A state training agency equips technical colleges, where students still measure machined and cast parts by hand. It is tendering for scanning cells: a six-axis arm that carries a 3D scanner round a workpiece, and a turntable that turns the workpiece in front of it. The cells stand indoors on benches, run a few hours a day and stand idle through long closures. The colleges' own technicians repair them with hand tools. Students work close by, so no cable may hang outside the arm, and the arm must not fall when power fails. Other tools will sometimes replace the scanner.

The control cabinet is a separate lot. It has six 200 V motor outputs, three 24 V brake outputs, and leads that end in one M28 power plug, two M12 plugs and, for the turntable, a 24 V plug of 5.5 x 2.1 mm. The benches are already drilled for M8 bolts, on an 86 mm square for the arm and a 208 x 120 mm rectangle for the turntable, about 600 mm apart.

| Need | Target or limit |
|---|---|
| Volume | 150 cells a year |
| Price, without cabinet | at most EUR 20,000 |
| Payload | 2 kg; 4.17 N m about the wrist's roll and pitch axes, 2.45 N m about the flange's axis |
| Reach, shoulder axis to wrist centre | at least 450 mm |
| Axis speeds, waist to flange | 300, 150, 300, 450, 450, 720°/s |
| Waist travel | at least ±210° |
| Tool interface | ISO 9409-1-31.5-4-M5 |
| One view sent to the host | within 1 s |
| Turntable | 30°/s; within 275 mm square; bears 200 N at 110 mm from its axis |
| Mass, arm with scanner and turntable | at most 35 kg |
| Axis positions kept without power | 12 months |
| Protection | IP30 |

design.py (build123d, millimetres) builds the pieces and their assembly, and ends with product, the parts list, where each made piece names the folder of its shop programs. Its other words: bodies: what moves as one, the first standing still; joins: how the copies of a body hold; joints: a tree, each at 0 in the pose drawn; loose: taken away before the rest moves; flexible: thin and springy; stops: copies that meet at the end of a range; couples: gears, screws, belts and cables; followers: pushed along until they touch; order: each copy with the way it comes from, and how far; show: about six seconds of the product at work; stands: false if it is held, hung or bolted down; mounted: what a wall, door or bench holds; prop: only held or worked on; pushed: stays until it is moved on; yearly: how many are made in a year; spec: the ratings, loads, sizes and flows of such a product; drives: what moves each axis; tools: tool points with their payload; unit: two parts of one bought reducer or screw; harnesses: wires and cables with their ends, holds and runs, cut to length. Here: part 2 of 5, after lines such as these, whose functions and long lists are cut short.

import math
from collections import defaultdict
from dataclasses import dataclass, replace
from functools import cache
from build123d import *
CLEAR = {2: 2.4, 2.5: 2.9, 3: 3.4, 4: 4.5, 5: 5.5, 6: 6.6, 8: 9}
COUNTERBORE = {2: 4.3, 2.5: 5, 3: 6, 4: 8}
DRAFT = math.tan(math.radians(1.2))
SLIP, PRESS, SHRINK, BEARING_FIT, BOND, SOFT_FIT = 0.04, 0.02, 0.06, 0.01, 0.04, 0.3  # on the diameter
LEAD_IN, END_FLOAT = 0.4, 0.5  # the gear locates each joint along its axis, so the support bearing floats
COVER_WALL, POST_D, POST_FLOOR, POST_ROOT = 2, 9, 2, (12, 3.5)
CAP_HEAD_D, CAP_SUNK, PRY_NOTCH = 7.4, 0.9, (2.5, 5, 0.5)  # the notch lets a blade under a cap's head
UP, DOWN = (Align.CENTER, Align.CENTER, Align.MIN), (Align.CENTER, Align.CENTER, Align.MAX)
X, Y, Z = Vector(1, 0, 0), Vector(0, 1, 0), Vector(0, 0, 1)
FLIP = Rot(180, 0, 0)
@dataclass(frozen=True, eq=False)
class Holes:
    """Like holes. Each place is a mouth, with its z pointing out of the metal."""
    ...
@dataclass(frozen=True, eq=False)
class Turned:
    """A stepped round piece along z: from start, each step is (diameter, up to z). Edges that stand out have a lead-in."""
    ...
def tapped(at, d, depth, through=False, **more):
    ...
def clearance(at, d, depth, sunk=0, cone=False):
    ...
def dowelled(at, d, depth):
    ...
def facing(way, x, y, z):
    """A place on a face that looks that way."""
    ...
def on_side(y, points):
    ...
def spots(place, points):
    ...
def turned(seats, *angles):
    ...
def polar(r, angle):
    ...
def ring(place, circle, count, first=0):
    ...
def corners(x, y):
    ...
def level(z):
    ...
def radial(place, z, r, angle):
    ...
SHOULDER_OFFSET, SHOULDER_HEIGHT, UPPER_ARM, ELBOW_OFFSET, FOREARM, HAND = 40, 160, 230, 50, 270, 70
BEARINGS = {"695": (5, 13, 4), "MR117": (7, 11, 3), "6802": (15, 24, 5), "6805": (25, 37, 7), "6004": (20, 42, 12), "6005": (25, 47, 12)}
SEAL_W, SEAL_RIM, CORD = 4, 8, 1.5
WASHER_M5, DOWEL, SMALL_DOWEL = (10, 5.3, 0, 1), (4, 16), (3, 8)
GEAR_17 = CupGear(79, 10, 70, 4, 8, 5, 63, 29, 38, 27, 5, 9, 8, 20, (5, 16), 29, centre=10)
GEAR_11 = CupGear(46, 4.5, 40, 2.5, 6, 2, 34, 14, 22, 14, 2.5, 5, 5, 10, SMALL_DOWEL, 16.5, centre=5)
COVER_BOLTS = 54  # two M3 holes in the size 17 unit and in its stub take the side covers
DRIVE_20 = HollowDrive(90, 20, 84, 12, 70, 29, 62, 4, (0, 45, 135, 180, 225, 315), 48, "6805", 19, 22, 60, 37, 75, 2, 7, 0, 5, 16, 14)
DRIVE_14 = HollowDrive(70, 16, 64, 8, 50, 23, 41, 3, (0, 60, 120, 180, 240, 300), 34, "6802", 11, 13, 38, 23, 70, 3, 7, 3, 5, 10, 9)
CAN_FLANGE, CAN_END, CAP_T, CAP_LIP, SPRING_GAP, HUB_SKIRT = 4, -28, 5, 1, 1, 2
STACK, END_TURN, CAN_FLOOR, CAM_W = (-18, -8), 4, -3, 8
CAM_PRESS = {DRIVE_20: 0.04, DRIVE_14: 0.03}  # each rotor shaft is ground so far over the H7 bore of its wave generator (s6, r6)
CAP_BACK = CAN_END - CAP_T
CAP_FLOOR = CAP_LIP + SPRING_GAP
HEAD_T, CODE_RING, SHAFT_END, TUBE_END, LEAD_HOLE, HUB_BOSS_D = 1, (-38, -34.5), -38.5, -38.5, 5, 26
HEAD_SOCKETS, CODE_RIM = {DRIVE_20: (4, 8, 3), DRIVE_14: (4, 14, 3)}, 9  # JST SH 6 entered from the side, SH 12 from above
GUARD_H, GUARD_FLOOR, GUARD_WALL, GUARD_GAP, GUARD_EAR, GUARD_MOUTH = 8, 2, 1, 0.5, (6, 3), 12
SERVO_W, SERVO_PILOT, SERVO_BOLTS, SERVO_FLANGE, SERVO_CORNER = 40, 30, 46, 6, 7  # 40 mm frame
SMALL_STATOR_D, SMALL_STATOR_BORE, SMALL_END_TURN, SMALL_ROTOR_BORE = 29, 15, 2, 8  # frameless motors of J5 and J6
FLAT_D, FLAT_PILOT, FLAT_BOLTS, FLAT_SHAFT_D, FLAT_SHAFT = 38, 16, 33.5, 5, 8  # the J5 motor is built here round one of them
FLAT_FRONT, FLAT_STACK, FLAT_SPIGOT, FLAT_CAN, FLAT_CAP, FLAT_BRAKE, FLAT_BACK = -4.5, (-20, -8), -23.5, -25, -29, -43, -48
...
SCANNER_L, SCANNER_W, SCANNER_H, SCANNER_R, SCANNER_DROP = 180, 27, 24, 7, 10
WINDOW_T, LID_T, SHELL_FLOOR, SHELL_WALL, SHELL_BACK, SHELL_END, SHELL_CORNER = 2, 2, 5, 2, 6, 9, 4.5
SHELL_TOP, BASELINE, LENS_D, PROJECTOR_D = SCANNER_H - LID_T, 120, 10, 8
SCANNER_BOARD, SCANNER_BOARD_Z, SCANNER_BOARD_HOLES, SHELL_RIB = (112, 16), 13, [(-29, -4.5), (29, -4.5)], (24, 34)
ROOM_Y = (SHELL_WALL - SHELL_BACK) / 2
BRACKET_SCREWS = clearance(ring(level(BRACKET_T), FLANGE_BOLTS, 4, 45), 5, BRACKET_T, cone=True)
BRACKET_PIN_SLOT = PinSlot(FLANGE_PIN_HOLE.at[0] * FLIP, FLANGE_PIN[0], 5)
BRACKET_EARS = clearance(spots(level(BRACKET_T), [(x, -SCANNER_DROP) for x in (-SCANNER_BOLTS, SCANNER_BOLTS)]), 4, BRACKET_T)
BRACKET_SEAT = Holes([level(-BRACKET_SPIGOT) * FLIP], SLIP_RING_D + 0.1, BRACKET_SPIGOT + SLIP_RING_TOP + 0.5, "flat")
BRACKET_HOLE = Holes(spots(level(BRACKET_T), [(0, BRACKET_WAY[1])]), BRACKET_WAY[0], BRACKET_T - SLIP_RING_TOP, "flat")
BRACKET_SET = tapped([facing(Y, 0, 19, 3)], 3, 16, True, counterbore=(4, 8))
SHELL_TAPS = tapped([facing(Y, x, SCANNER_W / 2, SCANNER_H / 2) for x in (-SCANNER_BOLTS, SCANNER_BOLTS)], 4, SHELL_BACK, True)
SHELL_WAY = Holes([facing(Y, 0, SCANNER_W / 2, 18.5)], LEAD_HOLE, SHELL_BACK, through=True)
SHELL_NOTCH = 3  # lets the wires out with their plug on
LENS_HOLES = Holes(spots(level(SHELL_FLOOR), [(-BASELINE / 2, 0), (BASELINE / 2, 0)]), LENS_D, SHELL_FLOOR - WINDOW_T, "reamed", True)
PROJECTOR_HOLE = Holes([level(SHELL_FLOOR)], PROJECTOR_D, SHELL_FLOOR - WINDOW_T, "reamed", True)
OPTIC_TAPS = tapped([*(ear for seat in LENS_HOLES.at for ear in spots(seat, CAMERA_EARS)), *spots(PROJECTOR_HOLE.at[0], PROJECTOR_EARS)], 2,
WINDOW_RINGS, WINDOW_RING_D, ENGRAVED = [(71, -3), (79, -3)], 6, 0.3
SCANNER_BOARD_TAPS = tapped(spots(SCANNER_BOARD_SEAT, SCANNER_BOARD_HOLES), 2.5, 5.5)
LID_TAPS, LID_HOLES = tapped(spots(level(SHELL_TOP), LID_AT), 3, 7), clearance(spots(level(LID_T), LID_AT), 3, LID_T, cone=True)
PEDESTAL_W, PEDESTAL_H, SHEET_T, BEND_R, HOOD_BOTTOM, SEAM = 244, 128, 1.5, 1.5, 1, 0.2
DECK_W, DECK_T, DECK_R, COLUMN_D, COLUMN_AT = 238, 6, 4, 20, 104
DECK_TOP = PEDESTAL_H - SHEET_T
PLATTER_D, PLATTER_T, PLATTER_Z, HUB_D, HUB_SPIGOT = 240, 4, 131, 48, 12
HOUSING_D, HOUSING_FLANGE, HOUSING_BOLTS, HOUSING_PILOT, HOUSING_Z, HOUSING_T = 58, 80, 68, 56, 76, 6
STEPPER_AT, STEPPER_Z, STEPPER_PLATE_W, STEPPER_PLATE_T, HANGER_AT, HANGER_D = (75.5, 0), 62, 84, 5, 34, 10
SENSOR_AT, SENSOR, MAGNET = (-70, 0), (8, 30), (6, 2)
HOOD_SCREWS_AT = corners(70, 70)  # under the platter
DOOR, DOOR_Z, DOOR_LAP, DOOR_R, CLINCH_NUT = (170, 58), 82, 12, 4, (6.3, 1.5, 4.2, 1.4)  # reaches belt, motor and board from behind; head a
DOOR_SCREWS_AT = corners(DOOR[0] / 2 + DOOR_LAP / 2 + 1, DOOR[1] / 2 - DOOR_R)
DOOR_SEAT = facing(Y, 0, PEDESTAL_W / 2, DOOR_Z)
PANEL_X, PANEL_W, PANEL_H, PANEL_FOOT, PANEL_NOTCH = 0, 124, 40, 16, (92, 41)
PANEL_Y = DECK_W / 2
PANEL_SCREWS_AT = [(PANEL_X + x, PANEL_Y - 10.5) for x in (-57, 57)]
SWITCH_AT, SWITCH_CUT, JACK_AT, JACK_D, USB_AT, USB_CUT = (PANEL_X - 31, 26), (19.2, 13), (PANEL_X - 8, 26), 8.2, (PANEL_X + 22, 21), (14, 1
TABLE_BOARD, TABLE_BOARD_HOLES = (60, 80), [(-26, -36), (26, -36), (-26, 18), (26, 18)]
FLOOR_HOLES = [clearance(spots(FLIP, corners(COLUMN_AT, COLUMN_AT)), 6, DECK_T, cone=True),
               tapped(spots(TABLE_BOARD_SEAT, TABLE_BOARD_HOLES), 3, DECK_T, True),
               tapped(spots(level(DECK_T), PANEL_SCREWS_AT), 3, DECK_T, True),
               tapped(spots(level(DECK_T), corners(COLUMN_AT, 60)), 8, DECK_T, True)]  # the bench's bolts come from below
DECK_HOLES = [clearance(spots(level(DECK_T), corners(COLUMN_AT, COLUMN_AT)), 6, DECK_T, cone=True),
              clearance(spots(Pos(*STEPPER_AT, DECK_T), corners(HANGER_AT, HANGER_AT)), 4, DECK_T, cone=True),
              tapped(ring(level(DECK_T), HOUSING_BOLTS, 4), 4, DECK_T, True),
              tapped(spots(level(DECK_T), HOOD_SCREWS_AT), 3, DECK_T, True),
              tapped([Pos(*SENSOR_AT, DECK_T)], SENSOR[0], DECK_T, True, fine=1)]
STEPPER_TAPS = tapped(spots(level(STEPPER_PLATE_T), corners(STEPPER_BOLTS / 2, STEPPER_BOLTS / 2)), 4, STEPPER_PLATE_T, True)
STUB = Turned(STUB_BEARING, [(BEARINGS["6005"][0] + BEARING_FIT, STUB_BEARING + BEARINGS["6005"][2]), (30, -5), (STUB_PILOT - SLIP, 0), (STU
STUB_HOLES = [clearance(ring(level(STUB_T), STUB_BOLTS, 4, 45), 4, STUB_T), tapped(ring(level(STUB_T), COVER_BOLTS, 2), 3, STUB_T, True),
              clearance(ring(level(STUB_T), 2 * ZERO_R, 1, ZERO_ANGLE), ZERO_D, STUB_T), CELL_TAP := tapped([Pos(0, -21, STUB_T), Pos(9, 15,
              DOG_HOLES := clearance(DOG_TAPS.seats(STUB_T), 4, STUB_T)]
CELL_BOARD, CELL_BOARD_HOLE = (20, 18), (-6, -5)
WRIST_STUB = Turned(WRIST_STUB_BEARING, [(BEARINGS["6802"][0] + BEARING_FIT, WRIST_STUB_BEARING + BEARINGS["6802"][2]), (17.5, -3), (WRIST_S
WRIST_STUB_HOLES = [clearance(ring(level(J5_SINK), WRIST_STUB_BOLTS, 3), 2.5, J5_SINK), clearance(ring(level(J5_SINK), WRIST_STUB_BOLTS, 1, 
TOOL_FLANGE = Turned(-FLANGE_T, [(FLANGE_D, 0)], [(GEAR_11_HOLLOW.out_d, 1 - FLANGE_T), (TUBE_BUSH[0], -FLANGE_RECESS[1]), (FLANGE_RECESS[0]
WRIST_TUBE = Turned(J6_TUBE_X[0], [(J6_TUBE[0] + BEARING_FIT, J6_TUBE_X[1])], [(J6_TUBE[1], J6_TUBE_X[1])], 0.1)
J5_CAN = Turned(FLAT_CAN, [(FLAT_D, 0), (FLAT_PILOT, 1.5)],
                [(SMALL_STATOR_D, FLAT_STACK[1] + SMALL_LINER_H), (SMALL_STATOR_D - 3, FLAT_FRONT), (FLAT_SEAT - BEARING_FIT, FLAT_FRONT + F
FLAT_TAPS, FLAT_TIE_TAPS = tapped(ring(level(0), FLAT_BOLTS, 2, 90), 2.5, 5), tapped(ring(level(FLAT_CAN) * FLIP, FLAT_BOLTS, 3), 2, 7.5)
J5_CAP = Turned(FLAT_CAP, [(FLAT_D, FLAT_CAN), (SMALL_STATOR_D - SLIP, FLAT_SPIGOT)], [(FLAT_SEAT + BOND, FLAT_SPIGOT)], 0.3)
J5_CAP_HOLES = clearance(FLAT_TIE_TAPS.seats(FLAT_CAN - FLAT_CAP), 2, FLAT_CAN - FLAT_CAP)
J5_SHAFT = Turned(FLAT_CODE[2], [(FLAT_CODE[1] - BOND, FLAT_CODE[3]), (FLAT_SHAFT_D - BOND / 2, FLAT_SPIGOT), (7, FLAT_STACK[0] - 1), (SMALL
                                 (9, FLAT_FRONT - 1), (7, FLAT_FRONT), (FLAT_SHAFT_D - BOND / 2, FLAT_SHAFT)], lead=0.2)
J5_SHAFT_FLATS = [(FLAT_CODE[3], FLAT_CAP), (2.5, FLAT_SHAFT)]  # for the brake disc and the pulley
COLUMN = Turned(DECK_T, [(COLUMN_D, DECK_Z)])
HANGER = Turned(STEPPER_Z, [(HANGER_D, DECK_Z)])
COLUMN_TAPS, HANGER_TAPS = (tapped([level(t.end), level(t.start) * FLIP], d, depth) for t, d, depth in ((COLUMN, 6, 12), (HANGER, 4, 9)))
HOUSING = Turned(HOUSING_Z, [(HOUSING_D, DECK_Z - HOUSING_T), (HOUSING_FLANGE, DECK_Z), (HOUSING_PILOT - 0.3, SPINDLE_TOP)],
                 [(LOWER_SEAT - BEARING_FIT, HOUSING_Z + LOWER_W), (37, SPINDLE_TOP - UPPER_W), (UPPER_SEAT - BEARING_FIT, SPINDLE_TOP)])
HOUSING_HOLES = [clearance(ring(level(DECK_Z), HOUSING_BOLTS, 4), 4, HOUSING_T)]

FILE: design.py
def motor_can(d):
    nose = d.bearing_w + 1 + SEAL_W
    return Turned(CAN_END, [(d.can_d - SLIP, -CAN_FLANGE), (d.race_d, 0), (d.hat_d - SLIP, 2), (d.hat_d - 3, nose)],
                  [(d.stator_d, CAN_FLOOR), (d.bearing_d - BEARING_FIT, d.bearing_w), (d.shaft_d + 5, d.bearing_w + 1), (d.shaft_d + SEAL_RIM, nose)])


def motor_can_holes(d):
    return [clearance(d.bolt_ring(level(0)), 3, CAN_FLANGE), tapped(ring(level(CAN_END) * FLIP, d.stator_d + 6, 4, 45), 2.5, 6)]


def end_cap(d):
    inner = CAP_BACK + CAP_FLOOR + d.bearing_w
    return Turned(CAP_BACK, [(d.can_d - 0.5, CAN_END), (d.stator_d - SLIP, inner)], [(d.bearing_d - 6, CAP_BACK + CAP_LIP), (d.bearing_d + BEARING_FIT, inner)], 0.3)


def end_cap_holes(d):
    back = level(CAP_BACK) * FLIP
    return [clearance(ring(back, d.stator_d + 6, 4, 45), 2.5, CAP_T), tapped(ring(back, 2 * d.head_r, 2, 90), 2, CAP_FLOOR + d.bearing_w, True),
            Holes(spots(back, [(d.lead_r, 0)]), LEAD_HOLE, CAP_FLOOR + d.bearing_w, through=True)]


def rotor_shaft(d):
    return Turned(SHAFT_END, [(d.shaft_d + BEARING_FIT, CAP_BACK + CAP_FLOOR + d.bearing_w), (d.shaft_d + 2 - BOND, STACK[1] + 1), (d.shaft_d + 2.8, 0),
                              (d.shaft_d + BEARING_FIT, d.height - 1 - CAM_W), (d.shaft_d - 1 + CAM_PRESS[d], d.height - 1), (d.track_d, d.height + SEAL_W + 0.5)],
                  [(d.bore, d.height + SEAL_W + 0.5)], 0.3)


def output_hub(d):
    return Turned(d.height - HUB_SKIRT, [(d.hub_d, d.height + d.hub_flange), (d.out_d - SLIP, d.top), (HUB_BOSS_D, d.top + d.hub_boss)],
                  [(d.out_d + SLIP, d.height), (d.track_d + SEAL_RIM, d.height + SEAL_W + 1), (d.tube_d + BOND, d.top + d.hub_boss)])


def output_hub_holes(d):
    face = level(d.top)
    screw_holes = clearance(d.out_ring(face), d.out_bolt, d.hub_h, d.hub_sunk)
    if d is DRIVE_20:
        return [screw_holes, Holes(spots(face, J1_PIN_AT), DOWEL[0] - PRESS, d.hub_h, "reamed", True)]
    flange, thickness = level(d.height + d.hub_flange), d.hub_flange + HUB_SKIRT
    return [screw_holes, dowelled(spots(flange, J4_PIN_AT), SMALL_DOWEL[0], thickness), tapped(spots(flange, FORE_BOLTS_AT), 3, thickness, True)]


def cable_tube(d):
    return Turned(TUBE_END, [(d.tube_d, d.top + d.hub_boss)], [(d.tube_bore, d.top + d.hub_boss)], 0.2)


def plate_points(motor, points):
    """Points of a link's side as the motor plate has them, with the motor's axis as origin."""
    return [(x - motor[0], motor[1] - z, *more) for x, z, *more in points]


def plate_slots(motor, taps):
    return plate_points(motor, [(p.position.X, p.position.Z) for p in taps.at])


SERVO_TAPS = tapped(ring(level(PLATE_T), SERVO_BOLTS, 2, -45), 4, PLATE_T, True)
J3_SERVO_TAPS = tapped([J3_MOTOR_TURN * seat for seat in SERVO_TAPS.at], 4, PLATE_T, True)
SLOT_TRAVEL = 2  # tensions the belt


# ================================================================ outlines
def contour(circles, grow=0):
    """The face inside a line laid anticlockwise round (x, y, r) circles like a belt; a negative radius is a hollow."""
    circles = [(Vector(x, y), r + grow) for x, y, r in circles]
    normals = []
    for (a, ra), (b, rb) in zip(circles, circles[1:] + circles[:1]):
        normals.append(math.atan2((b - a).Y, (b - a).X) - math.acos((ra - rb) / (b - a).length))
    edges = []
    for k, (centre, r) in enumerate(circles):
        come, go = normals[k - 1], normals[k]
        sweep = (go - come) % math.tau if r > 0 else -((come - go) % math.tau)
        arc = [centre + Vector(math.cos(a), math.sin(a)) * r for a in (come, come + sweep / 2, go)]
        after, r_after = circles[(k + 1) % len(circles)]
        edges += [Edge.make_three_point_arc(*arc), Edge.make_line(arc[2], after + Vector(math.cos(go), math.sin(go)) * r_after)]
    return Face(Wire(edges))


def side(y):
    return Plane.XZ.offset(-y)


def across(x, z=0):
    return Plane((x, 0, z), x_dir=Y, z_dir=X)


def prism(circles, y0, y1, grow=0, edge=0):
    with BuildPart() as solid:
        extrude(side(y0) * contour(circles, grow), y1 - y0, dir=Y)
        if edge:
            fillet([e for f in solid.faces().filter_by(Axis.Y) for e in f.edges()], edge)
    return solid.part


def drafted(circles, half, true_at=None):
    """A slab that tapers both ways from the parting at y = 0, and has the size of its outline at y = true_at."""
    with BuildPart() as solid:
        loft([side(y) * contour(circles, DRAFT * ((true_at or half) - abs(y))) for y in (-half, 0, half)], ruled=True)
    return solid.part


def rounded_square(at, width, r):
    return [(at[0] + x, at[1] + y, r) for x, y in corners(width / 2 - r, width / 2 - r)]


def block_section(half, corner):
    """The elbow's section: round below, two shoulders above, and a low ridge for draft."""
    e = half - corner
    return [(0, 0, half), (e, e * (1 - DRAFT), corner), (0, e, corner), (-e, e * (1 - DRAFT), corner)]


def fore_section(half, high, corner):
    y, z = half - corner, high - corner
    return [(y, z, corner), (0, z + y * DRAFT, corner), (-y, z, corner), (-y, -z, corner), (0, -z - y * DRAFT, corner), (y, -z, corner)]


def sector(inner, outer, half):
    """Part of a ring, that many degrees each side of +x."""
    arcs = [[polar(r, a) for a in (-half, 0, half)] for r in (inner, outer)]
    return Face(Wire([Edge.make_line(arcs[0][0], arcs[1][0]), Edge.make_three_point_arc(*arcs[1]), Edge.make_line(arcs[1][2], arcs[0][2]), Edge.make_three_point_arc(*arcs[0][::-1])]))


def limit_groove(hub, ends, width=GROOVE_W):
    with BuildSketch(mode=Mode.PRIVATE) as groove:
        SlotArc(Edge.make_three_point_arc(*(polar(LIMIT_R, a) for a in (ends[0], sum(ends) / 2, ends[1]))), width)
    return hub * groove.face()


def dog_slot(stub):
    return limit_groove(stub, DOG_ARC, DOG_W + SLIP)


def half_section(points):
    return Plane.XZ * Face(Wire.make_polygon(points))


# ================================================================ features that many pieces share
def drill(*tables):
    for holes in tables:
        with Locations(*holes.at):
            Cylinder(holes.d / 2, holes.depth, align=DOWN, mode=Mode.SUBTRACT)
            if holes.pilot[1] > holes.depth:
                Cylinder(holes.pilot[0] / 2, holes.pilot[1], align=DOWN, mode=Mode.SUBTRACT)
            if holes.counterbore:
                Cylinder(holes.counterbore[0] / 2, holes.counterbore[1], align=DOWN, mode=Mode.SUBTRACT)
        if holes.countersink:
            with Locations(*holes.seats(1)):
                Cone(1, holes.countersink / 2 + 1, holes.countersink / 2, align=DOWN, mode=Mode.SUBTRACT)


def pin_slot(slot):
    extrude(slot.outline(), slot.depth, dir=-Plane(slot.at).z_dir, mode=Mode.SUBTRACT)


def bore(place, steps):
    """A stepped bore of (diameter, depth); a third number is the depth of a seat's mouth, which gets a lead-in."""
    for d, depth, *mouth in steps:
        with Locations(place):
            Cylinder(d / 2, depth, align=DOWN, mode=Mode.SUBTRACT)
        if mouth:
            with Locations(place * level(-mouth[0])):
                Cone(d / 2, d / 2 + LEAD_IN, LEAD_IN, align=DOWN, mode=Mode.SUBTRACT)


def cap_seats(seats, crown):
    return [seat * level(crown - CAP_SUNK - seat.position.dot(Plane(seat).z_dir)) for seat in seats]


def screw_posts(seats, skin, crown, notch=PRY_NOTCH):
    """Hollow posts from a cover's skin down to the faces that it is screwed to, each with a seat and a pry notch for its cap."""
    caps = cap_seats(seats, crown)
    for seat, cap in zip(seats, caps):
        add(Solid.make_cylinder(POST_D / 2, 40, Plane(seat)) & skin)
        add(Solid.make_cylinder(POST_ROOT[0] / 2, 40, Plane(cap * level(CAP_SUNK - POST_ROOT[1]))) & skin)
    with Locations(*[seat * level(POST_FLOOR) for seat in seats]):
        Cylinder(COUNTERBORE[3] / 2, 40, align=UP, mode=Mode.SUBTRACT)
        Cylinder(CLEAR[3] / 2, POST_FLOOR, align=DOWN, mode=Mode.SUBTRACT)
    with Locations(*caps):
        Cylinder(CAP_HEAD_D / 2 + 0.1, 20, align=UP, mode=Mode.SUBTRACT)
        with Locations(level(-notch[2])):
            Box(*notch[:2], 20, align=(Align.CENTER, Align.MIN, Align.MIN), mode=Mode.SUBTRACT)


def make_turned(shape, holes=()):
    with BuildPart() as piece:
        revolve(half_section(shape.section()), Axis.Z)
        drill(*holes)
    return piece.part


def fork_bores(at, inner, outer):
    """The seats of a size 17 gear in one cheek and of a stub in the other."""
    return [(on_side(outer, [at])[0], [(GEAR_17.flange_d + 1, GEAR_SINK), (GEAR_17.body_d, outer - inner, GEAR_SINK)]),
            (on_side(-outer, [at])[0], [(STUB_D + 1, STUB_SINK), (STUB_PILOT, outer - inner, STUB_SINK)])]


def hub_bores(half, web, bearing):
    """Room for a size 17 gear on one side of a hub, and the support bearing's seat on the other."""
    return [(on_side(half, [(0, 0)])[0], [(GEAR_17.body_d + 2, half - web - 1), (GEAR_17.out_d + 1, half - web)]),
            (on_side(-half, [(0, 0)])[0], [(BEARINGS["6005"][1] + BEARING_FIT, half + bearing + END_FLOAT, 0), (41, half + web - WEB_T)])]


BASE_BORES = [(level(BASE_H), [(J1_BORE, BASE_H - LEDGE[1]), (DRIVE_20.can_d, BASE_H - LEDGE[0], BASE_H - LEDGE[1])])]
SHOULDER_BORES = [*fork_bores(J2_AT, CHEEK_IN, CHEEK_OUT), (level(COLLAR_Z) * FLIP, [(DRIVE_20.out_d, SHOULDER_SEAT - COLLAR_Z, 0), (HUB_BOSS_D + 1, 8), (22, 17)])]
UPPER_BORES = [*fork_bores(J3_AT, PRONG_IN, PRONG_OUT), *hub_bores(TONGUE_HALF, J2_WEB, J2_BEARING)]
ELBOW_BORES = [*hub_bores(BARREL_HALF, J3_WEB, J3_BEARING), (J4_DRIVE, [(DRIVE_14.race_d + 0.5, CAN_FLANGE), (DRIVE_14.can_d, J4_DEPTH, CAN_FLANGE)])]
FORE_BORES = [(on_side(FORE_OUT, [J5_AT])[0], [(GEAR_11.flange_d + 0.5, J5_SINK), (GEAR_11.body_d, FORE_OUT - FORE_IN, J5_SINK)]),
              (on_side(-FORE_OUT, [J5_AT])[0], [(WRIST_STUB_D + 1, J5_SINK), (WRIST_STUB_PILOT, FORE_OUT - FORE_IN, J5_SINK)]),
              (facing(-X, FORE_ROOT, 0, 0), [(DRIVE_14.out_d, SLEEVE_END + 1 - FORE_ROOT, 0)])]
WRIST_BORES = [(on_side(WRIST_HALF, [(0, 0)])[0], [(GEAR_11.body_d + 1, WRIST_HALF - WRIST_WEB - 1), (GEAR_11.out_d + 1, WRIST_HALF - WRIST_WEB)]),
               (on_side(-WRIST_HALF, [(0, 0)])[0], [(BEARINGS["6802"][1] + BEARING_FIT, BEARINGS["6802"][2] + END_FLOAT, 0), (WRIST_ROOM, WRIST_HALF + WRIST_WEB - WRIST_WEB_T)]),
               (WRIST_FACE, [(J6_PILOT, WRIST_END - WRIST_NOSE - J6_BACK + 0.2, 0), (J6_HEAD[0] + 1, WRIST_END - WRIST_NOSE + J6_DEPTH)])]


# ================================================================ base
@cache
def base_skin():
    taper = math.degrees(math.atan(DRAFT))
    with BuildPart() as box:
        with BuildSketch():
            with Locations((BOX_BACK - 10, 0)):
                Rectangle(10 - BOX_BACK, 2 * (BOX_HALF + DRAFT * BOX_H), align=(Align.MIN, Align.CENTER))
        extrude(amount=BOX_H, taper=taper)
        fillet(box.edges().group_by(Axis.Z)[-1].filter_by(Axis.X), 6)
        split(bisect_by=across(BOX_BACK))
    root = DRUM_R + DRAFT * (BASE_H - FOOT_T) - 0.2
    with BuildPart() as blend:
        with Locations(level(FOOT_T - 0.1)):
            Cylinder(root + FOOT_BLEND, FOOT_BLEND, align=UP)
        with Locations(level(FOOT_T - 0.1 + FOOT_BLEND)):
            Torus(root + FOOT_BLEND, FOOT_BLEND - 0.05, mode=Mode.SUBTRACT)
        with BuildSketch():
            RectangleRounded(FOOT_W, FOOT_W, FOOT_R)
        extrude(amount=LUG_H, taper=2 * taper, mode=Mode.INTERSECT)
    with BuildPart() as skin:
        drum = Cone(DRUM_R + DRAFT * BASE_H, DRUM_R, BASE_H, align=UP)
        add(box.part)
        fillet([e for e in new_edges(drum, box.part, combined=skin.part) if e.center().Z > 1], 3)
        with BuildSketch():
            RectangleRounded(FOOT_W, FOOT_W, FOOT_R)
        extrude(amount=FOOT_T, taper=2 * taper)
        add(blend.part)
        for way in (1, -1):
            with BuildSketch():
                SlotCenterPoint((0, 0), (LUG_AT, way * LUG_AT), 2 * LUG_R)
            extrude(amount=LUG_H, taper=5 * taper)
    return skin.part


@cache
def base_room():
    with BuildPart() as room:
        extrude(level(BASE_FLOOR) * contour(PAN_LINE, 0.5), PAN_LIP[1] - BASE_FLOOR, dir=Z)
        fillet(room.edges().group_by(Axis.Z)[-1], PAN_BLEND)
        with Locations(level(PAN_LIP[1])):
            Cylinder(BASE_ROOM_R, LEDGE[0] - PAN_LIP[1], align=UP)
        add(make_ring(2 * DRUM_R, *PAN_LIP), mode=Mode.SUBTRACT)
        for end, top in ((0, LEDGE[0]), (BOARD_WALL, BOX_ROOM_H)):
            with BuildSketch(across(end, (BASE_FLOOR + top) / 2)):
                RectangleRounded(2 * BOX_ROOM_HALF, top - BASE_FLOOR, 3)
            extrude(amount=BOX_BACK - 20 - end)
    return room.part


def make_base():
    with BuildPart() as base:
        add(base_skin())
        add(base_room(), mode=Mode.SUBTRACT)
        bore(*BASE_BORES[0])
        extrude(contour(PAN_LINE), BASE_FLOOR, dir=Z, mode=Mode.SUBTRACT)
        extrude(contour(BOTTOM_LINE), BOTTOM_SUNK, dir=Z, mode=Mode.SUBTRACT)
        with Locations(*BASE_EARTH.at):
            Cylinder(EARTH_BOSS[0] / 2, EARTH_BOSS[1], align=DOWN)
        drill(BASE_BOLTS, BASE_SPOTS, J1_TAPS, BACK_TAPS, BATTERY_TAPS, *BOTTOM_TAPS, BASE_EARTH, J1_LIMIT_HOLE, J1_POST_SPOT, J1_POST_TAP, ROOF_TAP, BASE_DOT)
    return base.part


def bottom_blank():
    return contour(BOTTOM_LINE, -0.3)

def make_bottom_cover():
    return make_plate(bottom_blank(), BOTTOM_T, [BOTTOM_HOLES])


def socket_cover_outline():
    low, high = BACK_COVER_H
    return across(BOX_BACK, (low + high) / 2) * contour([(y, z, 4) for y, z in corners(BOX_HALF - 3, (high - low) / 2 - 4)])


def make_socket_cover():
    """Metal, and earthed: it bonds the sockets' shells and the screens of the cabinet's cables."""
    with BuildPart() as cover:
        extrude(socket_cover_outline(), BACK_COVER_T, dir=-X)
        fillet(cover.edges().group_by(Axis.X)[0], BACK_COVER_EDGE)
        for place, steps in SOCKET_BORES:
            bore(place, steps)
        drill(BACK_HOLES, COVER_EARTH)
    return cover.part


def drag_block():
    return sector(DRAG_BLOCK_R, DRAG_R, DRAG_BLOCK_HALF)


def drag_outline():
    """The ring is cut back to a band where the buffers and shoes lie."""
    with BuildSketch(mode=Mode.PRIVATE) as outline:
        add(Rot(0, 0, 180) * sector(DRAG_BLOCK_R - 1, DRAG_R, 180 - DRAG_WINDOW))
        add(sector(DRAG_BLOCK_R - 1, DRAG_R, DRAG_BLOCK_HALF))
        Circle(DRAG_BLOCK_R - DRAG_PLAY)
        fillet([v for v in outline.vertices() if math.hypot(v.X, v.Y) < DRAG_BLOCK_R], DRAG_CORNER)
    return outline.face()


def make_drag_ring():
    with BuildPart() as drag:
        extrude(level(DRAG_RING_Z[0]) * drag_outline(), DRAG_RING_Z[1] - DRAG_RING_Z[0], dir=Z)
        extrude(level(DRAG_BLOCK_Z[0]) * drag_block(), DRAG_BLOCK_Z[1] - DRAG_BLOCK_Z[0], dir=Z)
        bore(level(DRAG_RING_Z[1]), [(DRIVE_20.out_d + DRAG_PLAY, DRAG_RING_Z[1] - DRAG_RING_Z[0])])
    return drag.part


def j1_buffer_outline():
    with BuildSketch(mode=Mode.PRIVATE) as outline:
        add(Rot(0, 0, (DRAG_SHOE_AT + DRAG_BLOCK_HALF) / 2) * sector(DRAG_BLOCK_R, DRAG_R - DRAG_PLAY / 2, (DRAG_SHOE_AT - DRAG_BLOCK_HALF) / 2))
        with Locations(Rot(0, 0, DRAG_SHOE_AT) * Pos(DRAG_R, 0)):
            Rectangle(DRAG_R, 2 * SHOE_L, mode=Mode.SUBTRACT)
        fillet(outline.vertices().sort_by(Axis.Y)[0], DRAG_CORNER)
    return outline.face()


def make_j1_buffer():
    return make_plate(j1_buffer_outline(), DRAG_BLOCK_Z[1] - DRAG_BLOCK_Z[0])


def shoe_outline():
    """Seen along the pin, whose axis is the origin."""
    with BuildSketch(mode=Mode.PRIVATE) as outline:
        with Locations((0, SHOE_Z[0] - J1_LIMIT_Z)):
            Rectangle(SHOE_L, SHOE_Z[1] - SHOE_Z[0], align=Align.MIN)
        Circle((LIMIT_PIN_D + SLIP) / 2, mode=Mode.SUBTRACT)
    return outline.face()


def make_stop_shoe():
    return make_plate(shoe_outline(), SHOE_T)


# ================================================================ shoulder
@cache
def shoulder_skin(half=CHEEK_OUT):
    with BuildPart() as skin:
        add(drafted(SHOULDER_LINE, half, CHEEK_OUT))
        revolve(half_section([(0, COLLAR_Z), (COLLAR_R, COLLAR_Z), (COLLAR_R, DISC_Z), (DISC_R, DISC_Z), (DISC_R, DISC_TOP - DISC_BEVEL), (DISC_R - DISC_BEVEL, DISC_TOP), (0, DISC_TOP)]), Axis.Z)
        revolve(half_section([(COLLAR_R, COLLAR_Z), (2 * DISC_R, COLLAR_Z), (2 * DISC_R, DISC_Z), (COLLAR_R, DISC_Z)]), Axis.Z, mode=Mode.SUBTRACT)
    return skin.part


def collar_outline():
    """The collar, with the lug that drags the J1 stop ring."""
    with BuildSketch(mode=Mode.PRIVATE) as collar:
        Circle(COLLAR_R)
        add(Rot(0, 0, 180) * sector(COLLAR_R - 1, DRAG_R, DRAG_LUG_HALF))
        fillet(collar.vertices().filter_by_position(Axis.X, -COLLAR_R, 0), DRAG_LUG_ROOT)
    return collar.face()


def shoulder_fork():
    return prism(FORK_LINE, -CHEEK_IN, CHEEK_IN, edge=1.5)


def shoulder_room(reach=CHEEK_OUT):
    with BuildPart() as room:
        add(prism(motor_tunnel(J2_MOTOR_AT), -reach, reach))
        add(prism(CHANNEL_LINE, -reach, CHANNEL_END))
    return room.part


def make_shoulder():
    with BuildPart() as shoulder:
        add(shoulder_skin())
        extrude(level(COLLAR_Z) * collar_outline(), DISC_Z - COLLAR_Z, dir=Z)
        add(shoulder_fork(), mode=Mode.SUBTRACT)
        add(shoulder_room(), mode=Mode.SUBTRACT)
        add(prism(motor_pocket(J2_MOTOR_AT), CHEEK_OUT - MOTOR_POCKET, CHEEK_OUT), mode=Mode.SUBTRACT)
        for place, steps in SHOULDER_BORES:
            bore(place, steps)
        extrude(dog_slot(J2_STUB), DOG_FOOT, dir=Y, mode=Mode.SUBTRACT)
        drill(J1_OUT_FRONT, J1_OUT_REAR, J1_PIN_HOLE, J2_GEAR_TAPS, J2_STUB_TAPS, J2_PLATE_TAPS, *SHOULDER_COVER_TAPS, SHOULDER_CLAMP, SHOULDER_EARTH, cheek_zero(J2_STUB), SHOULDER_DOT)
    return shoulder.part


def motor_tunnel(at):
    """Follows the servo's eight sides, with room for the core's shift and for tensioning the belt."""
    long, short = SERVO_W / 2 - 2, SERVO_W / 2 - SERVO_CORNER - 1
    points = sorted(corners(long, short) + corners(short, long), key=lambda p: math.atan2(p[1], p[0]))
    return [(at[0] + x, at[1] + z, 2 + MOTOR_GAP) for x, z in points]


def motor_pocket(at, first=0):
    """Room for the two ears of a servo's flange."""
    ears, plain = rounded_square(at, MOTOR_ROOM, MOTOR_POCKET_R), rounded_square(at, MOTOR_ROOM, MOTOR_ROOM_R)
    return [(ears if k % 2 == first else plain)[k] for k in range(4)]


def make_side_cover(line, rim, crown, edge, seats):
    with BuildPart() as room:
        extrude(side(rim) * contour(line, -COVER_WALL), crown - rim - COVER_WALL, dir=Y)
        fillet(room.edges().group_by(Axis.Y)[-1], edge - COVER_WALL)
    with BuildPart() as cover:
        extrude(side(rim) * contour(line), crown - rim, dir=Y)
        fillet(cover.edges().group_by(Axis.Y)[-1], edge)
        skin = cover.part
        add(room.part, mode=Mode.SUBTRACT)
        screw_posts(seats, skin, crown)
    return cover.part


def mirrored(piece):
    with BuildPart() as other:
        add(piece)
        mirror(about=Plane.XZ, mode=Mode.REPLACE)
    return other.part


SHOULDER_COVER_SEATS = [*ring(J2_GEAR * level(GEAR_17.flange_t), COVER_BOLTS, 2), *SHOULDER_COVER_TAPS[0].at]
UPPER_COVER_SEATS = [*ring(J3_GEAR * level(GEAR_17.flange_t), COVER_BOLTS, 2), *UPPER_COVER_TAPS[0].at]


@cache
def make_shoulder_belt_cover():
    return make_side_cover(SHOULDER_LINE, CHEEK_OUT, SHOULDER_HALF, SHOULDER_EDGE, SHOULDER_COVER_SEATS)


def make_shoulder_cable_cover():
    return mirrored(make_shoulder_belt_cover())


# ================================================================ upper arm
@cache
def upper_skin(half=PRONG_OUT):
    with BuildPart() as tongue:
        add(drafted(TONGUE_LINE, TONGUE_HALF, PRONG_OUT))
        fillet([e for f in tongue.faces().filter_by(Axis.Y) for e in f.edges()], TONGUE_EDGE)
    with BuildPart() as skin:
        add(drafted(UPPER_LINE, half, PRONG_OUT))
        add(tongue.part)
    return skin.part


def upper_window():
    return prism(WINDOW_LINE, -PRONG_IN, PRONG_IN, edge=WINDOW_R)


def upper_room(reach=PRONG_OUT):
    with BuildPart() as room:
        add(prism([(0, 0, HUB_ROOM_R), (8, 45, 12)], J2_BEARING + 3, J2_WEB - WEB_T - 2, edge=3))
        add(prism(NECK_LINE, -NECK_HALF, NECK_HALF, edge=3))
        add(prism(motor_tunnel(J3_MOTOR_AT), -reach, reach))
        add(prism(CABLE_WINDOW_LINE, -reach, 0))
    return room.part


@cache
def upper_fork(half=PRONG_OUT):
    with BuildPart() as fork:
        add(upper_skin(half))
        add(window := upper_window(), mode=Mode.SUBTRACT)
        fillet(new_edges(upper_skin(half), window, combined=fork.part), TONGUE_EDGE)
    return fork.part


def make_upper_arm():
    with BuildPart() as arm:
        add(upper_fork())
        add(upper_room(), mode=Mode.SUBTRACT)
        add(prism(motor_pocket(J3_MOTOR_AT, 1), PRONG_OUT - MOTOR_POCKET, PRONG_OUT), mode=Mode.SUBTRACT)
        for place, steps in UPPER_BORES:
            bore(place, steps)
        extrude(limit_groove(J2_HUB, J2_GROOVE), GROOVE_H, dir=Y, mode=Mode.SUBTRACT)
        extrude(dog_slot(J3_STUB), DOG_FOOT, dir=Y, mode=Mode.SUBTRACT)
        drill(J2_OUT_HOLES, *J2_DOWELS, J2_ZERO, J3_GEAR_TAPS, J3_STUB_TAPS, J3_PLATE_TAPS, cheek_zero(J3_STUB), *UPPER_COVER_TAPS, UPPER_CLAMPS, UPPER_EARTH, STOP_TAPS)
    return arm.part


@cache
def make_arm_belt_cover():
    return make_side_cover(UPPER_LINE, PRONG_OUT, UPPER_HALF, UPPER_EDGE, UPPER_COVER_SEATS)


def make_arm_cable_cover():
    return mirrored(make_arm_belt_cover())


# ================================================================ elbow
def elbow_skin(end=BLOCK_END, half=BARREL_HALF):
    with BuildPart() as skin:
        loft([side(y) * Face(Wire.make_circle(BARREL_R + DRAFT * (BARREL_HALF - abs(y)))).rotate(Axis.Z, 90) for y in (-half, 0, half)], ruled=True)
        extrude(across(-end, ELBOW_OFFSET) * contour(block_section(BLOCK_HALF, BLOCK_CORNER)), 2 * end, dir=X)
        rib = [(y, z + RIB_TOP / 2, 3) for y, z in corners(RIB_HALF - 3.5, RIB_TOP / 2)]
        extrude(across(0) * contour(rib), end, dir=X)
    return skin.part


def elbow_chin():
    return drafted(CHIN_LINE, RIB_HALF)


def elbow_earth_boss(stock=0):
    with BuildPart() as boss:
        with BuildSketch(across(-BLOCK_END - stock, ELBOW_EARTH.at[0].position.Z + 2.5)):
            SlotCenterToCenter(5, EARTH_BOSS[0], rotation=90)
        extrude(amount=12 + stock)
    return boss.part


def elbow_room(reach=BLOCK_END):
    with BuildPart() as room:
        with Locations(across(-reach, ELBOW_OFFSET)):
            Cylinder(BLOCK_ROOM_R, reach + BLOCK_ROOM_END, align=UP)
        with Locations(side(J3_WEB - WEB_T - 2)):
            Cylinder(BARREL_ROOM_R, J3_WEB - WEB_T - J3_BEARING - 5, align=UP)
            Cylinder(BARREL_ROOM_R + 2, BARREL_HALF, align=DOWN, mode=Mode.SUBTRACT)
        with Locations(side(J3_BEARING + 3)):
            Cylinder(BARREL_ROOM_R - 5, BARREL_HALF, align=UP, mode=Mode.SUBTRACT)
        with Locations(Pos(ELBOW_BAR[0], 0, ELBOW_BAR[1]) * Rot(90, 0, 0)):
            Cylinder(ELBOW_BAR[2] / 2, 2 * BLOCK_HALF, mode=Mode.SUBTRACT)
        split(bisect_by=across(BLOCK_ROOM_END), keep=Keep.BOTTOM)
    return room.part


def make_elbow():
    with BuildPart() as elbow:
        add([elbow_skin(), elbow_chin()])
        split(bisect_by=across(CHIN_END), keep=Keep.BOTTOM)
        with Locations((BLOCK_END, 0, CHIN_TOP)):
            Box(BLOCK_HALF, BLOCK_HALF, BLOCK_HALF, align=(Align.MIN, Align.CENTER, Align.MIN), mode=Mode.SUBTRACT)
        add(elbow_room(), mode=Mode.SUBTRACT)
        add(elbow_earth_boss())
        for place, steps in ELBOW_BORES:
            bore(place, steps)
        extrude(limit_groove(J3_HUB, J3_GROOVE), GROOVE_H, dir=Y, mode=Mode.SUBTRACT)
        drill(J3_OUT_HOLES, *J3_DOWELS, J3_ZERO, J4_TAPS, NOSE_TAPS, REAR_TAPS, ELBOW_EARTH, BARREL_TAPS)
    return elbow.part


def nose(grow):
    lip = NOSE_END - NOSE_ROWS[-1][0] + grow
    with BuildPart() as body:
        sections = [across(x, ELBOW_OFFSET) * contour(block_section(BLOCK_HALF, corner), grow) for x, corner in NOSE_ROWS]
        extrude(sections[-1], lip, dir=X)
        fillet(body.edges().group_by(Axis.X)[-1], lip - 0.2)
        loft(sections)
        extrude(sections[0], NOSE_ROWS[0][0] - BLOCK_END, dir=-X)
    return body.part


def nose_parting(grow):
    """The room of the cover's right half, with the hook that reaches across the lower seam."""
    k = NOSE_HOOK
    with BuildPart() as room:
        with Locations((BLOCK_END, grow, ELBOW_OFFSET)):
            Box(*[3 * BLOCK_HALF] * 3, align=(Align.CENTER, Align.MAX, Align.CENTER))
        with BuildSketch():
            with Locations((BLOCK_END, 0)):
                Polygon((0, -k), (k, -k), (k, k), (2 * k, k), (2 * k, 2 * k), (0, 2 * k), align=None)
            if grow:
                offset(amount=grow, kind=Kind.INTERSECTION)
        extrude(amount=ELBOW_OFFSET)
    return room.part


def make_nose_cover(way):
    """In halves, so that it comes off with the forearm in place."""
    with BuildPart() as cover:
        add(skin := nose(0))
        add(nose(-COVER_WALL), mode=Mode.SUBTRACT)
        screw_posts(turned(NOSE_TAPS.at, NOSE_NOTCH_ANGLE, -NOSE_NOTCH_ANGLE), skin, NOSE_CAPS, NOSE_NOTCH)
        drill(NOSE_DOT)
        bore(facing(X, NOSE_END, 0, ELBOW_OFFSET), [(NOSE_MOUTH, 5)])
        bore(facing(-X, BLOCK_END, 0, ELBOW_OFFSET), [(NOSE_ROOM, NOSE_ROWS[-1][0] + 2 - BLOCK_END)])
        add(nose_parting(SEAM * (way > 0)), mode=Mode.SUBTRACT if way > 0 else Mode.INTERSECT)
    return cover.part


def make_elbow_cover():
    rim, section = across(-BLOCK_END, ELBOW_OFFSET), block_section(BLOCK_HALF, BLOCK_CORNER)
    with BuildPart() as room:
        extrude(rim * contour(section, -COVER_WALL), -ELBOW_BACK - BLOCK_END - COVER_WALL, dir=-X)
        fillet(room.edges().group_by(Axis.X)[0], ELBOW_EDGE - COVER_WALL)
    with BuildPart() as cover:
        extrude(rim * contour(section), -ELBOW_BACK - BLOCK_END, dir=-X)
        fillet(cover.edges().group_by(Axis.X)[0], ELBOW_EDGE)
        skin = cover.part
        add(room.part, mode=Mode.SUBTRACT)
        screw_posts(REAR_TAPS.at, skin, REAR_CAPS)
    return cover.part


# ================================================================ forearm and wrist
PADDLE_LINE = [(FOREARM, 0, FORE_HIGH), (FORE_STEP - 10, 0, FORE_HIGH)]


def fore_skin(half=FORE_OUT):
    with BuildPart() as skin:
        add(drafted(PADDLE_LINE, half, FORE_HALF - FORE_EDGE))
        split(bisect_by=across(FORE_STEP))
        loft([across(x) * contour(fore_section(*size)) for x, *size in FORE_ROWS])
        with Locations(across(FORE_ROOT)):
            Cylinder(FORE_NECK_R, FORE_ROWS[0][0] - FORE_ROOT, align=UP)
            Cylinder(DRIVE_14.hub_d / 2, FORE_FLANGE, align=UP)
    return skin.part


def fore_room(reach=FORE_OUT):
    with BuildPart() as room:
        loft([across(x) * contour(fore_section(*size), -FORE_WALL) for x, *size in FORE_ROWS])
        split(bisect_by=across(FORE_STEP - FORE_WALL), keep=Keep.BOTTOM)
        with BuildSketch(across(FORE_ROWS[-2][0])):
            RectangleRounded(*FORE_DUCT)
        extrude(amount=J5_MOTOR_AT[0] - FORE_ROWS[-2][0])
        add(prism(J5_WINDOW_LINE, -reach, reach))
        with Locations(across(FORE_ROWS[1][0])):
            Cylinder(FORE_THROAT_R, FORE_ROWS[1][0] - FORE_ROOT, align=DOWN)
    return room.part


def fore_fork(stock=0):
    with BuildPart() as gap:
        with BuildSketch():
            with Locations((FORK_ROOT + stock, 0)):
                RectangleRounded(90, 2 * (FORE_IN - stock), FORK_R - stock, align=(Align.MIN, Align.CENTER))
        extrude(amount=FORE_HIGH + 15, both=True)
    return gap.part


def make_forearm():
    with BuildPart() as forearm:
        add(fore_skin())
        add(fore_room(), mode=Mode.SUBTRACT)
        add(fore_fork(), mode=Mode.SUBTRACT)
        for place, steps in FORE_BORES:
            bore(place, steps)
        drill(J5_GEAR_TAPS, J5_STUB_TAPS, J5_PLATE_TAPS, *FORE_COVER_TAPS, FORE_CLAMPS, FORE_EARTH, J5_ZERO_CHEEK, FORE_BOLTS, FORE_PIN_HOLE, FORE_DOT)
    return forearm.part


@cache
def make_wrist_belt_cover():
    with BuildPart() as room:
        extrude(side(FORE_OUT) * contour(PADDLE_LINE, -THIN_WALL), FORE_HALF - FORE_OUT - THIN_WALL, dir=Y)
        fillet(room.edges().group_by(Axis.Y)[-1], FORE_EDGE - THIN_WALL)
    with BuildPart() as cover:
        extrude(side(FORE_OUT) * contour(PADDLE_LINE), FORE_HALF - FORE_OUT, dir=Y)
        fillet(cover.edges().group_by(Axis.Y)[-1], FORE_EDGE)
        split(bisect_by=across(FORE_STEP + 0.5))
        skin = cover.part
        add(room.part, mode=Mode.SUBTRACT)
        screw_posts(FORE_COVER_TAPS[0].at, skin, FORE_HALF)
        with Locations(radial(on_side(FORE_OUT, [J5_AT])[0], 0, FORE_HIGH, -RIM_NOTCH_ANGLE)):
            Box(*RIM_NOTCH, 4 * THIN_WALL, mode=Mode.SUBTRACT)
    return cover.part


def make_wrist_cable_cover():
    return mirrored(make_wrist_belt_cover())


def wrist_outline(nose_end):
    with BuildSketch() as outline:
        Circle(WRIST_R)
        Rectangle(nose_end, 2 * WRIST_HALF, align=(Align.MIN, Align.CENTER))
        fillet(outline.vertices().filter_by_position(Axis.X, 1, WRIST_R - 1), WRIST_BLEND)
    return outline.face()


def make_wrist():
    with BuildPart() as wrist:
        extrude(side(0) * wrist_outline(WRIST_NOSE), WRIST_HALF, both=True)
        fillet([e for f in wrist.faces().filter_by(Axis.Y) for e in f.edges()], WRIST_EDGE)
        split(bisect_by=across(WRIST_END), keep=Keep.BOTTOM)
        for place, steps in WRIST_BORES:
            bore(place, steps)
        drill(J5_OUT_HOLES, *J5_DOWELS, J5_ZERO, J6_TAPS, J6_WAYS, J6_TUBE_SEAT, J6_TUBE_HOLE)
    return wrist.part


def j6_housing_outline():
    return contour(rounded_square((0, 0), 2 * WRIST_HALF, WRIST_EDGE))


def make_j6_housing():
    with BuildPart() as housing:
        extrude(j6_housing_outline(), WRIST_NOSE - WRIST_END, dir=-Z)
        Cylinder((J6_PILOT - SLIP) / 2, -J6_BACK, align=DOWN)
        for place, steps in J6_HOUSING_BORES:
            bore(place, steps)
        add(make_ring(SMALL_STATOR_D, J6_BOSS_D, J6_WALL, J6_BOSS), mode=Mode.SUBTRACT)
        drill(J6_HOUSING_HOLES, J6_HEAD_TAPS, J6_LEAD_HOLE, J6_DOT)
    return housing.part


def make_tool_flange():
    return make_turned(TOOL_FLANGE, [FLANGE_TAPS, FLANGE_PIN_HOLE, FLANGE_SCREWS, *FLANGE_DOWELS, FLANGE_DOT])


# ================================================================ made pieces of the joints
def make_motor_can(drive):
    return make_turned(motor_can(drive), motor_can_holes(drive))


def make_end_cap(drive):
    return make_turned(end_cap(drive), end_cap_holes(drive))


def make_rotor_shaft(drive):
    return make_turned(rotor_shaft(drive))


def make_output_hub(drive):
    return make_turned(output_hub(drive), output_hub_holes(drive))


def make_cable_tube(drive):
    return make_turned(cable_tube(drive))

def make_cable_guard(d):
    """Stands still over the code ring and the ends of shaft and tube, and leads the harness in over a round lip. At J1 its brim roofs the harness's coil."""
    inner, mouth = (d.shaft_d + CODE_RIM) / 2 + GUARD_GAP, min(d.tube_bore - 0.4, GUARD_MOUTH) / 2
    with BuildPart() as guard:
        add(make_ring(2 * (inner + GUARD_WALL), 2 * mouth, HEAD_T, GUARD_H))
        if d is DRIVE_20:
            add(make_ring(d.can_d - 1, 2 * mouth, GUARD_H - GUARD_FLOOR, GUARD_H))
        fillet(guard.edges().group_by(Axis.Z)[-1], GUARD_FLOOR - 0.2)
        with BuildSketch(Plane.XY.offset(HEAD_T)):
            SlotCenterToCenter(2 * d.head_r, GUARD_EAR[0], rotation=90)
        extrude(amount=GUARD_EAR[1] - HEAD_T)
        Cylinder(inner, GUARD_H - GUARD_FLOOR, align=UP, mode=Mode.SUBTRACT)
        drill(clearance(ring(level(GUARD_EAR[1]), 2 * d.head_r, 2, 90), 2, GUARD_EAR[1]))
        drill(Holes(ring(level(GUARD_H), 2 * d.head_r, 2, 90), COUNTERBORE[2], GUARD_FLOOR))
    return guard.part


def make_j5_can():
    with BuildPart() as can:
        revolve(half_section(J5_CAN.section()), Axis.Z)
        with Locations((-FLAT_D / 2, 0, FLAT_CAN)):
            Box(FLAT_D - SMALL_STATOR_D + 2, FLAT_NOTCH, FLAT_STACK[0] - FLAT_CAN, align=UP, mode=Mode.SUBTRACT)
        drill(FLAT_TAPS, FLAT_TIE_TAPS)
    return can.part


def make_j5_end_cap():
    return make_turned(J5_CAP, [J5_CAP_HOLES])


def make_j5_shaft():
    with BuildPart() as shaft:
        revolve(half_section(J5_SHAFT.section()), Axis.Z)
        for span in J5_SHAFT_FLATS:
            shaft_flat(FLAT_SHAFT_D, *span)
    return shaft.part


def make_wrist_tube():
    return make_turned(WRIST_TUBE)


def make_stub():
    return make_turned(STUB, STUB_HOLES)


def dog_nose():
    return Rot(0, 0, LIMIT_ANGLE) * sector(LIMIT_R - DOG_W / 2, LIMIT_R + DOG_W / 2, DOG_HALF)


def make_stop_dog():
    with BuildPart() as dog:
        extrude(limit_groove(level(0), DOG_ARC, DOG_W), DOG_FOOT, dir=-Z)
        extrude(level(-DOG_FOOT) * dog_nose(), DOG_H - DOG_FOOT, dir=-Z)
        drill(DOG_TAPS)
    return dog.part


def buffer_outline(name):
    """Its round end fills the groove's end, whose centre lies on +x."""
    arc = BUFFER_ARCS[name]
    with BuildSketch(mode=Mode.PRIVATE) as outline:
        add(limit_groove(level(0), (0, 2 * arc)))
        add(sector(LIMIT_R - BUFFER_W / 2, LIMIT_R + BUFFER_W / 2, arc), mode=Mode.INTERSECT)
    return outline.face()


def make_buffer(name):
    return make_plate(buffer_outline(name), GROOVE_H)


def make_wrist_stub():
    return make_turned(WRIST_STUB, WRIST_STUB_HOLES)


def motor_plate_blank(line, motor, taps, pilot, belt_angle, bolts=0):
    with BuildSketch() as blank:
        add(contour(plate_points(motor, line)[::-1]))
        Circle(pilot / 2 + 0.1, mode=Mode.SUBTRACT)
        with Locations(*plate_slots(motor, taps)):
            SlotCenterToCenter(SLOT_TRAVEL, CLEAR[taps.d], rotation=-belt_angle, mode=Mode.SUBTRACT)
        if bolts:
            with PolarLocations(bolts / 2, 2, 90):
                Circle(CLEAR[FLAT_TAPS.d] / 2, mode=Mode.SUBTRACT)
    return blank.face()


def j2_plate_blank():
    return motor_plate_blank(J2_PLATE_LINE, J2_MOTOR_AT, J2_PLATE_TAPS, SERVO_PILOT, J2_BELT_ANGLE)


def j3_plate_blank():
    return motor_plate_blank(J3_PLATE_LINE, J3_MOTOR_AT, J3_PLATE_TAPS, SERVO_PILOT, 90)


def j5_plate_blank():
    return motor_plate_blank(J5_PLATE_LINE, J5_MOTOR_AT, J5_PLATE_TAPS, FLAT_PILOT, 0, FLAT_BOLTS)


def make_plate(blank, thickness, holes=()):
    with BuildPart() as plate:
        extrude(blank, thickness, dir=Z)
        drill(*holes)
    return plate.part


def make_j2_motor_plate():
    return make_plate(j2_plate_blank(), PLATE_T, [SERVO_TAPS])


def make_j3_motor_plate():
    return make_plate(j3_plate_blank(), PLATE_T, [J3_SERVO_TAPS])


def make_j5_motor_plate():
    return make_plate(j5_plate_blank(), J5_PLATE_T)


# ================================================================ scanner
def scanner_outline():
    return contour([(x, y, SCANNER_R) for x, y in corners(SCANNER_L / 2 - SCANNER_R, SCANNER_W / 2 - SCANNER_R)])


def shell_room(x0, x1):
    return contour([(x + (x0 + x1) / 2, y + ROOM_Y, SHELL_CORNER) for x, y in corners((x1 - x0) / 2 - SHELL_CORNER, (SCANNER_W - SHELL_WALL - SHELL_BACK) / 2 - SHELL_CORNER)])


ROOM_END = SCANNER_L / 2 - SHELL_END
SHELL_ROOMS = [(-ROOM_END, ROOM_END, SCANNER_BOARD_Z), (-ROOM_END, -SHELL_RIB[1], SHELL_FLOOR), (-SHELL_RIB[0], SHELL_RIB[0], SHELL_FLOOR), (SHELL_RIB[1], ROOM_END, SHELL_FLOOR)]  # from, to, floor


def make_scanner_shell():
    """Its floor is the optical carrier: cameras and projector are screwed flat onto it, each in its own reamed hole."""
    with BuildPart() as shell:
        extrude(level(WINDOW_T) * scanner_outline(), SHELL_TOP - WINDOW_T, dir=Z)
        for *span, floor in SHELL_ROOMS:
            extrude(level(floor) * shell_room(*span), SHELL_TOP - floor, dir=Z, mode=Mode.SUBTRACT)
        drill(LENS_HOLES, PROJECTOR_HOLE, OPTIC_TAPS, SCANNER_BOARD_TAPS, LID_TAPS, SHELL_TAPS, SHELL_WAY)
        with Locations(SHELL_WAY.at[0].position):
            Box(SHELL_NOTCH, SHELL_BACK, SHELL_TOP, align=(Align.CENTER, Align.MAX, Align.MIN), mode=Mode.SUBTRACT)
    return shell.part


def make_scanner_lid():
    return make_plate(scanner_outline(), LID_T, [LID_HOLES])


def make_scanner_window():
    with BuildPart() as window:
        extrude(scanner_outline(), WINDOW_T, dir=Z)
        for at in WINDOW_RINGS:
            add(Pos(*at) * make_ring(WINDOW_RING_D + ENGRAVED / 2, WINDOW_RING_D - ENGRAVED / 2, 0, ENGRAVED), mode=Mode.SUBTRACT)
    return window.part


def make_scanner_bracket():
    with BuildPart() as bracket:
        extrude(contour(BRACKET_LINE), BRACKET_T, dir=Z)
        Cylinder((FLANGE_RECESS[0] - SLIP) / 2, BRACKET_SPIGOT, align=DOWN)
        chamfer(bracket.edges().group_by(Axis.Z)[0], LEAD_IN)
        pin_slot(BRACKET_PIN_SLOT)
        drill(BRACKET_SCREWS, BRACKET_EARS, BRACKET_SEAT, BRACKET_HOLE, BRACKET_SET)
    return bracket.part


BOARD_R = 3


def make_board(size, holes, hole_d):
    with BuildPart() as board:
        with BuildSketch():
            RectangleRounded(*size, BOARD_R)
            with Locations(*holes):
                Circle(hole_d / 2, mode=Mode.SUBTRACT)
        extrude(amount=BOARD_T)
    return board.part


def make_scanner_board():
    return make_board(SCANNER_BOARD, SCANNER_BOARD_HOLES, 2.7)


def make_battery_board():
    return make_board(BATTERY_BOARD, BATTERY_BOARD_HOLES, 3.2)


def make_cell_board():
    return make_board(CELL_BOARD, [CELL_BOARD_HOLE], 3.2)


def make_table_board():
    return make_board(TABLE_BOARD, TABLE_BOARD_HOLES, 3.2)


# ================================================================ turntable
HOOD_FLAT = PEDESTAL_W / 2 - BEND_R - SHEET_T  # half the flat of the top
HOOD_HOLES = [((0, 0), HUB_D + 4), (SENSOR_AT, SENSOR[0] + 4), *((at, CLEAR[3]) for at in HOOD_SCREWS_AT)]
HOOD_WALLS = {0: PEDESTAL_W / 2 - SHEET_T - SEAM, 180: PEDESTAL_W / 2 - SHEET_T - SEAM, 90: PEDESTAL_W / 2, 270: PEDESTAL_W / 2}  # direction: half width


def bend_section():
    """A quarter bend about the origin, between +x and +y."""
    with BuildSketch() as bend:
        Circle(BEND_R + SHEET_T)
        Circle(BEND_R, mode=Mode.SUBTRACT)
        Rectangle(10, 10, align=Align.MIN, mode=Mode.INTERSECT)
    return bend.face()


def make_hood():
    knee = PEDESTAL_H - BEND_R - SHEET_T
    with BuildPart() as hood:
        with BuildSketch(Plane.XY.offset(DECK_TOP)):
            Rectangle(2 * HOOD_FLAT, 2 * HOOD_FLAT)
            for at, d in HOOD_HOLES:
                with Locations(at):
                    Circle(d / 2, mode=Mode.SUBTRACT)
        extrude(amount=SHEET_T)
        for angle, half in HOOD_WALLS.items():
            extrude(Rot(0, 0, angle) * Pos(HOOD_FLAT, 0, knee) * (Plane.XZ * bend_section()), HOOD_FLAT, both=True)
            with Locations(Rot(0, 0, angle) * Pos((PEDESTAL_W - SHEET_T) / 2, 0, HOOD_BOTTOM)):
                Box(SHEET_T, 2 * HOOD_FLAT, knee - HOOD_BOTTOM, align=UP)
                Box(SHEET_T, 2 * half, knee - HOOD_BOTTOM - SHEET_T, align=UP)
        with Locations((PANEL_X, PEDESTAL_W / 2)):
            Box(PANEL_NOTCH[0], 4 * SHEET_T, PANEL_NOTCH[1], align=UP, mode=Mode.SUBTRACT)
        with BuildSketch(Plane(DOOR_SEAT)):
            add(doorway())
        extrude(amount=-SHEET_T, mode=Mode.SUBTRACT)
    return hood.part


def doorway():
    with BuildSketch(mode=Mode.PRIVATE) as way:
        RectangleRounded(*DOOR, DOOR_R)
        with Locations(*DOOR_SCREWS_AT):
            Circle(CLINCH_NUT[2] / 2)
    return way.sketch


def door_blank():
    with BuildSketch() as blank:
        RectangleRounded(DOOR[0] + 2 * DOOR_LAP, DOOR[1] + DOOR_LAP, DOOR_R)
        with Locations(*DOOR_SCREWS_AT):
            Circle(CLEAR[3] / 2, mode=Mode.SUBTRACT)
    return blank.face()


def make_door():
    return make_plate(door_blank(), SHEET_T)


def make_panel():
    knee = BEND_R + SHEET_T
    with BuildPart() as panel:
        extrude(Pos(PANEL_X, PANEL_Y - knee, DECK_T + knee) * Rot(0, 90, 0) * bend_section(), PANEL_W / 2, both=True)
        with Locations((PANEL_X, PANEL_Y - (PANEL_FOOT + knee) / 2, DECK_T)):
            Box(PANEL_W, PANEL_FOOT - knee, SHEET_T, align=UP)
        with BuildSketch(side(PANEL_Y)):
            with Locations((PANEL_X, DECK_T + (knee + PANEL_H) / 2)):
                Rectangle(PANEL_W, PANEL_H - knee)
            for at, cut in ((SWITCH_AT, SWITCH_CUT), (USB_AT, USB_CUT)):
                with Locations(at):
                    Rectangle(*cut, mode=Mode.SUBTRACT)
            with Locations(JACK_AT):
                Circle(JACK_D / 2, mode=Mode.SUBTRACT)
        extrude(amount=SHEET_T)
        drill(clearance(spots(level(DECK_T + SHEET_T), PANEL_SCREWS_AT), 3, SHEET_T))
    return panel.part


def square_blank(width, centre=0, slots=()):
    with BuildSketch() as blank:
        RectangleRounded(width, width, DECK_R)
        if centre:
            Circle(centre / 2, mode=Mode.SUBTRACT)
        for at in slots:
            with Locations(at):
                SlotCenterToCenter(SLOT_TRAVEL, CLEAR[4], mode=Mode.SUBTRACT)
    return blank.face()


def stepper_plate_blank():
    return square_blank(STEPPER_PLATE_W, STEPPER_PILOT + 0.3, corners(HANGER_AT, HANGER_AT))


def make_floor_plate():
    return make_plate(square_blank(DECK_W), DECK_T, FLOOR_HOLES)


def make_deck_plate():
    return make_plate(square_blank(DECK_W, HOUSING_PILOT), DECK_T, DECK_HOLES)


def make_stepper_plate():
    return make_plate(stepper_plate_blank(), STEPPER_PLATE_T, [STEPPER_TAPS])


def make_column():
    return make_turned(COLUMN, [COLUMN_TAPS])


def make_hanger():
    return make_turned(HANGER, [HANGER_TAPS])


def make_spindle_housing():
    return make_turned(HOUSING, HOUSING_HOLES)
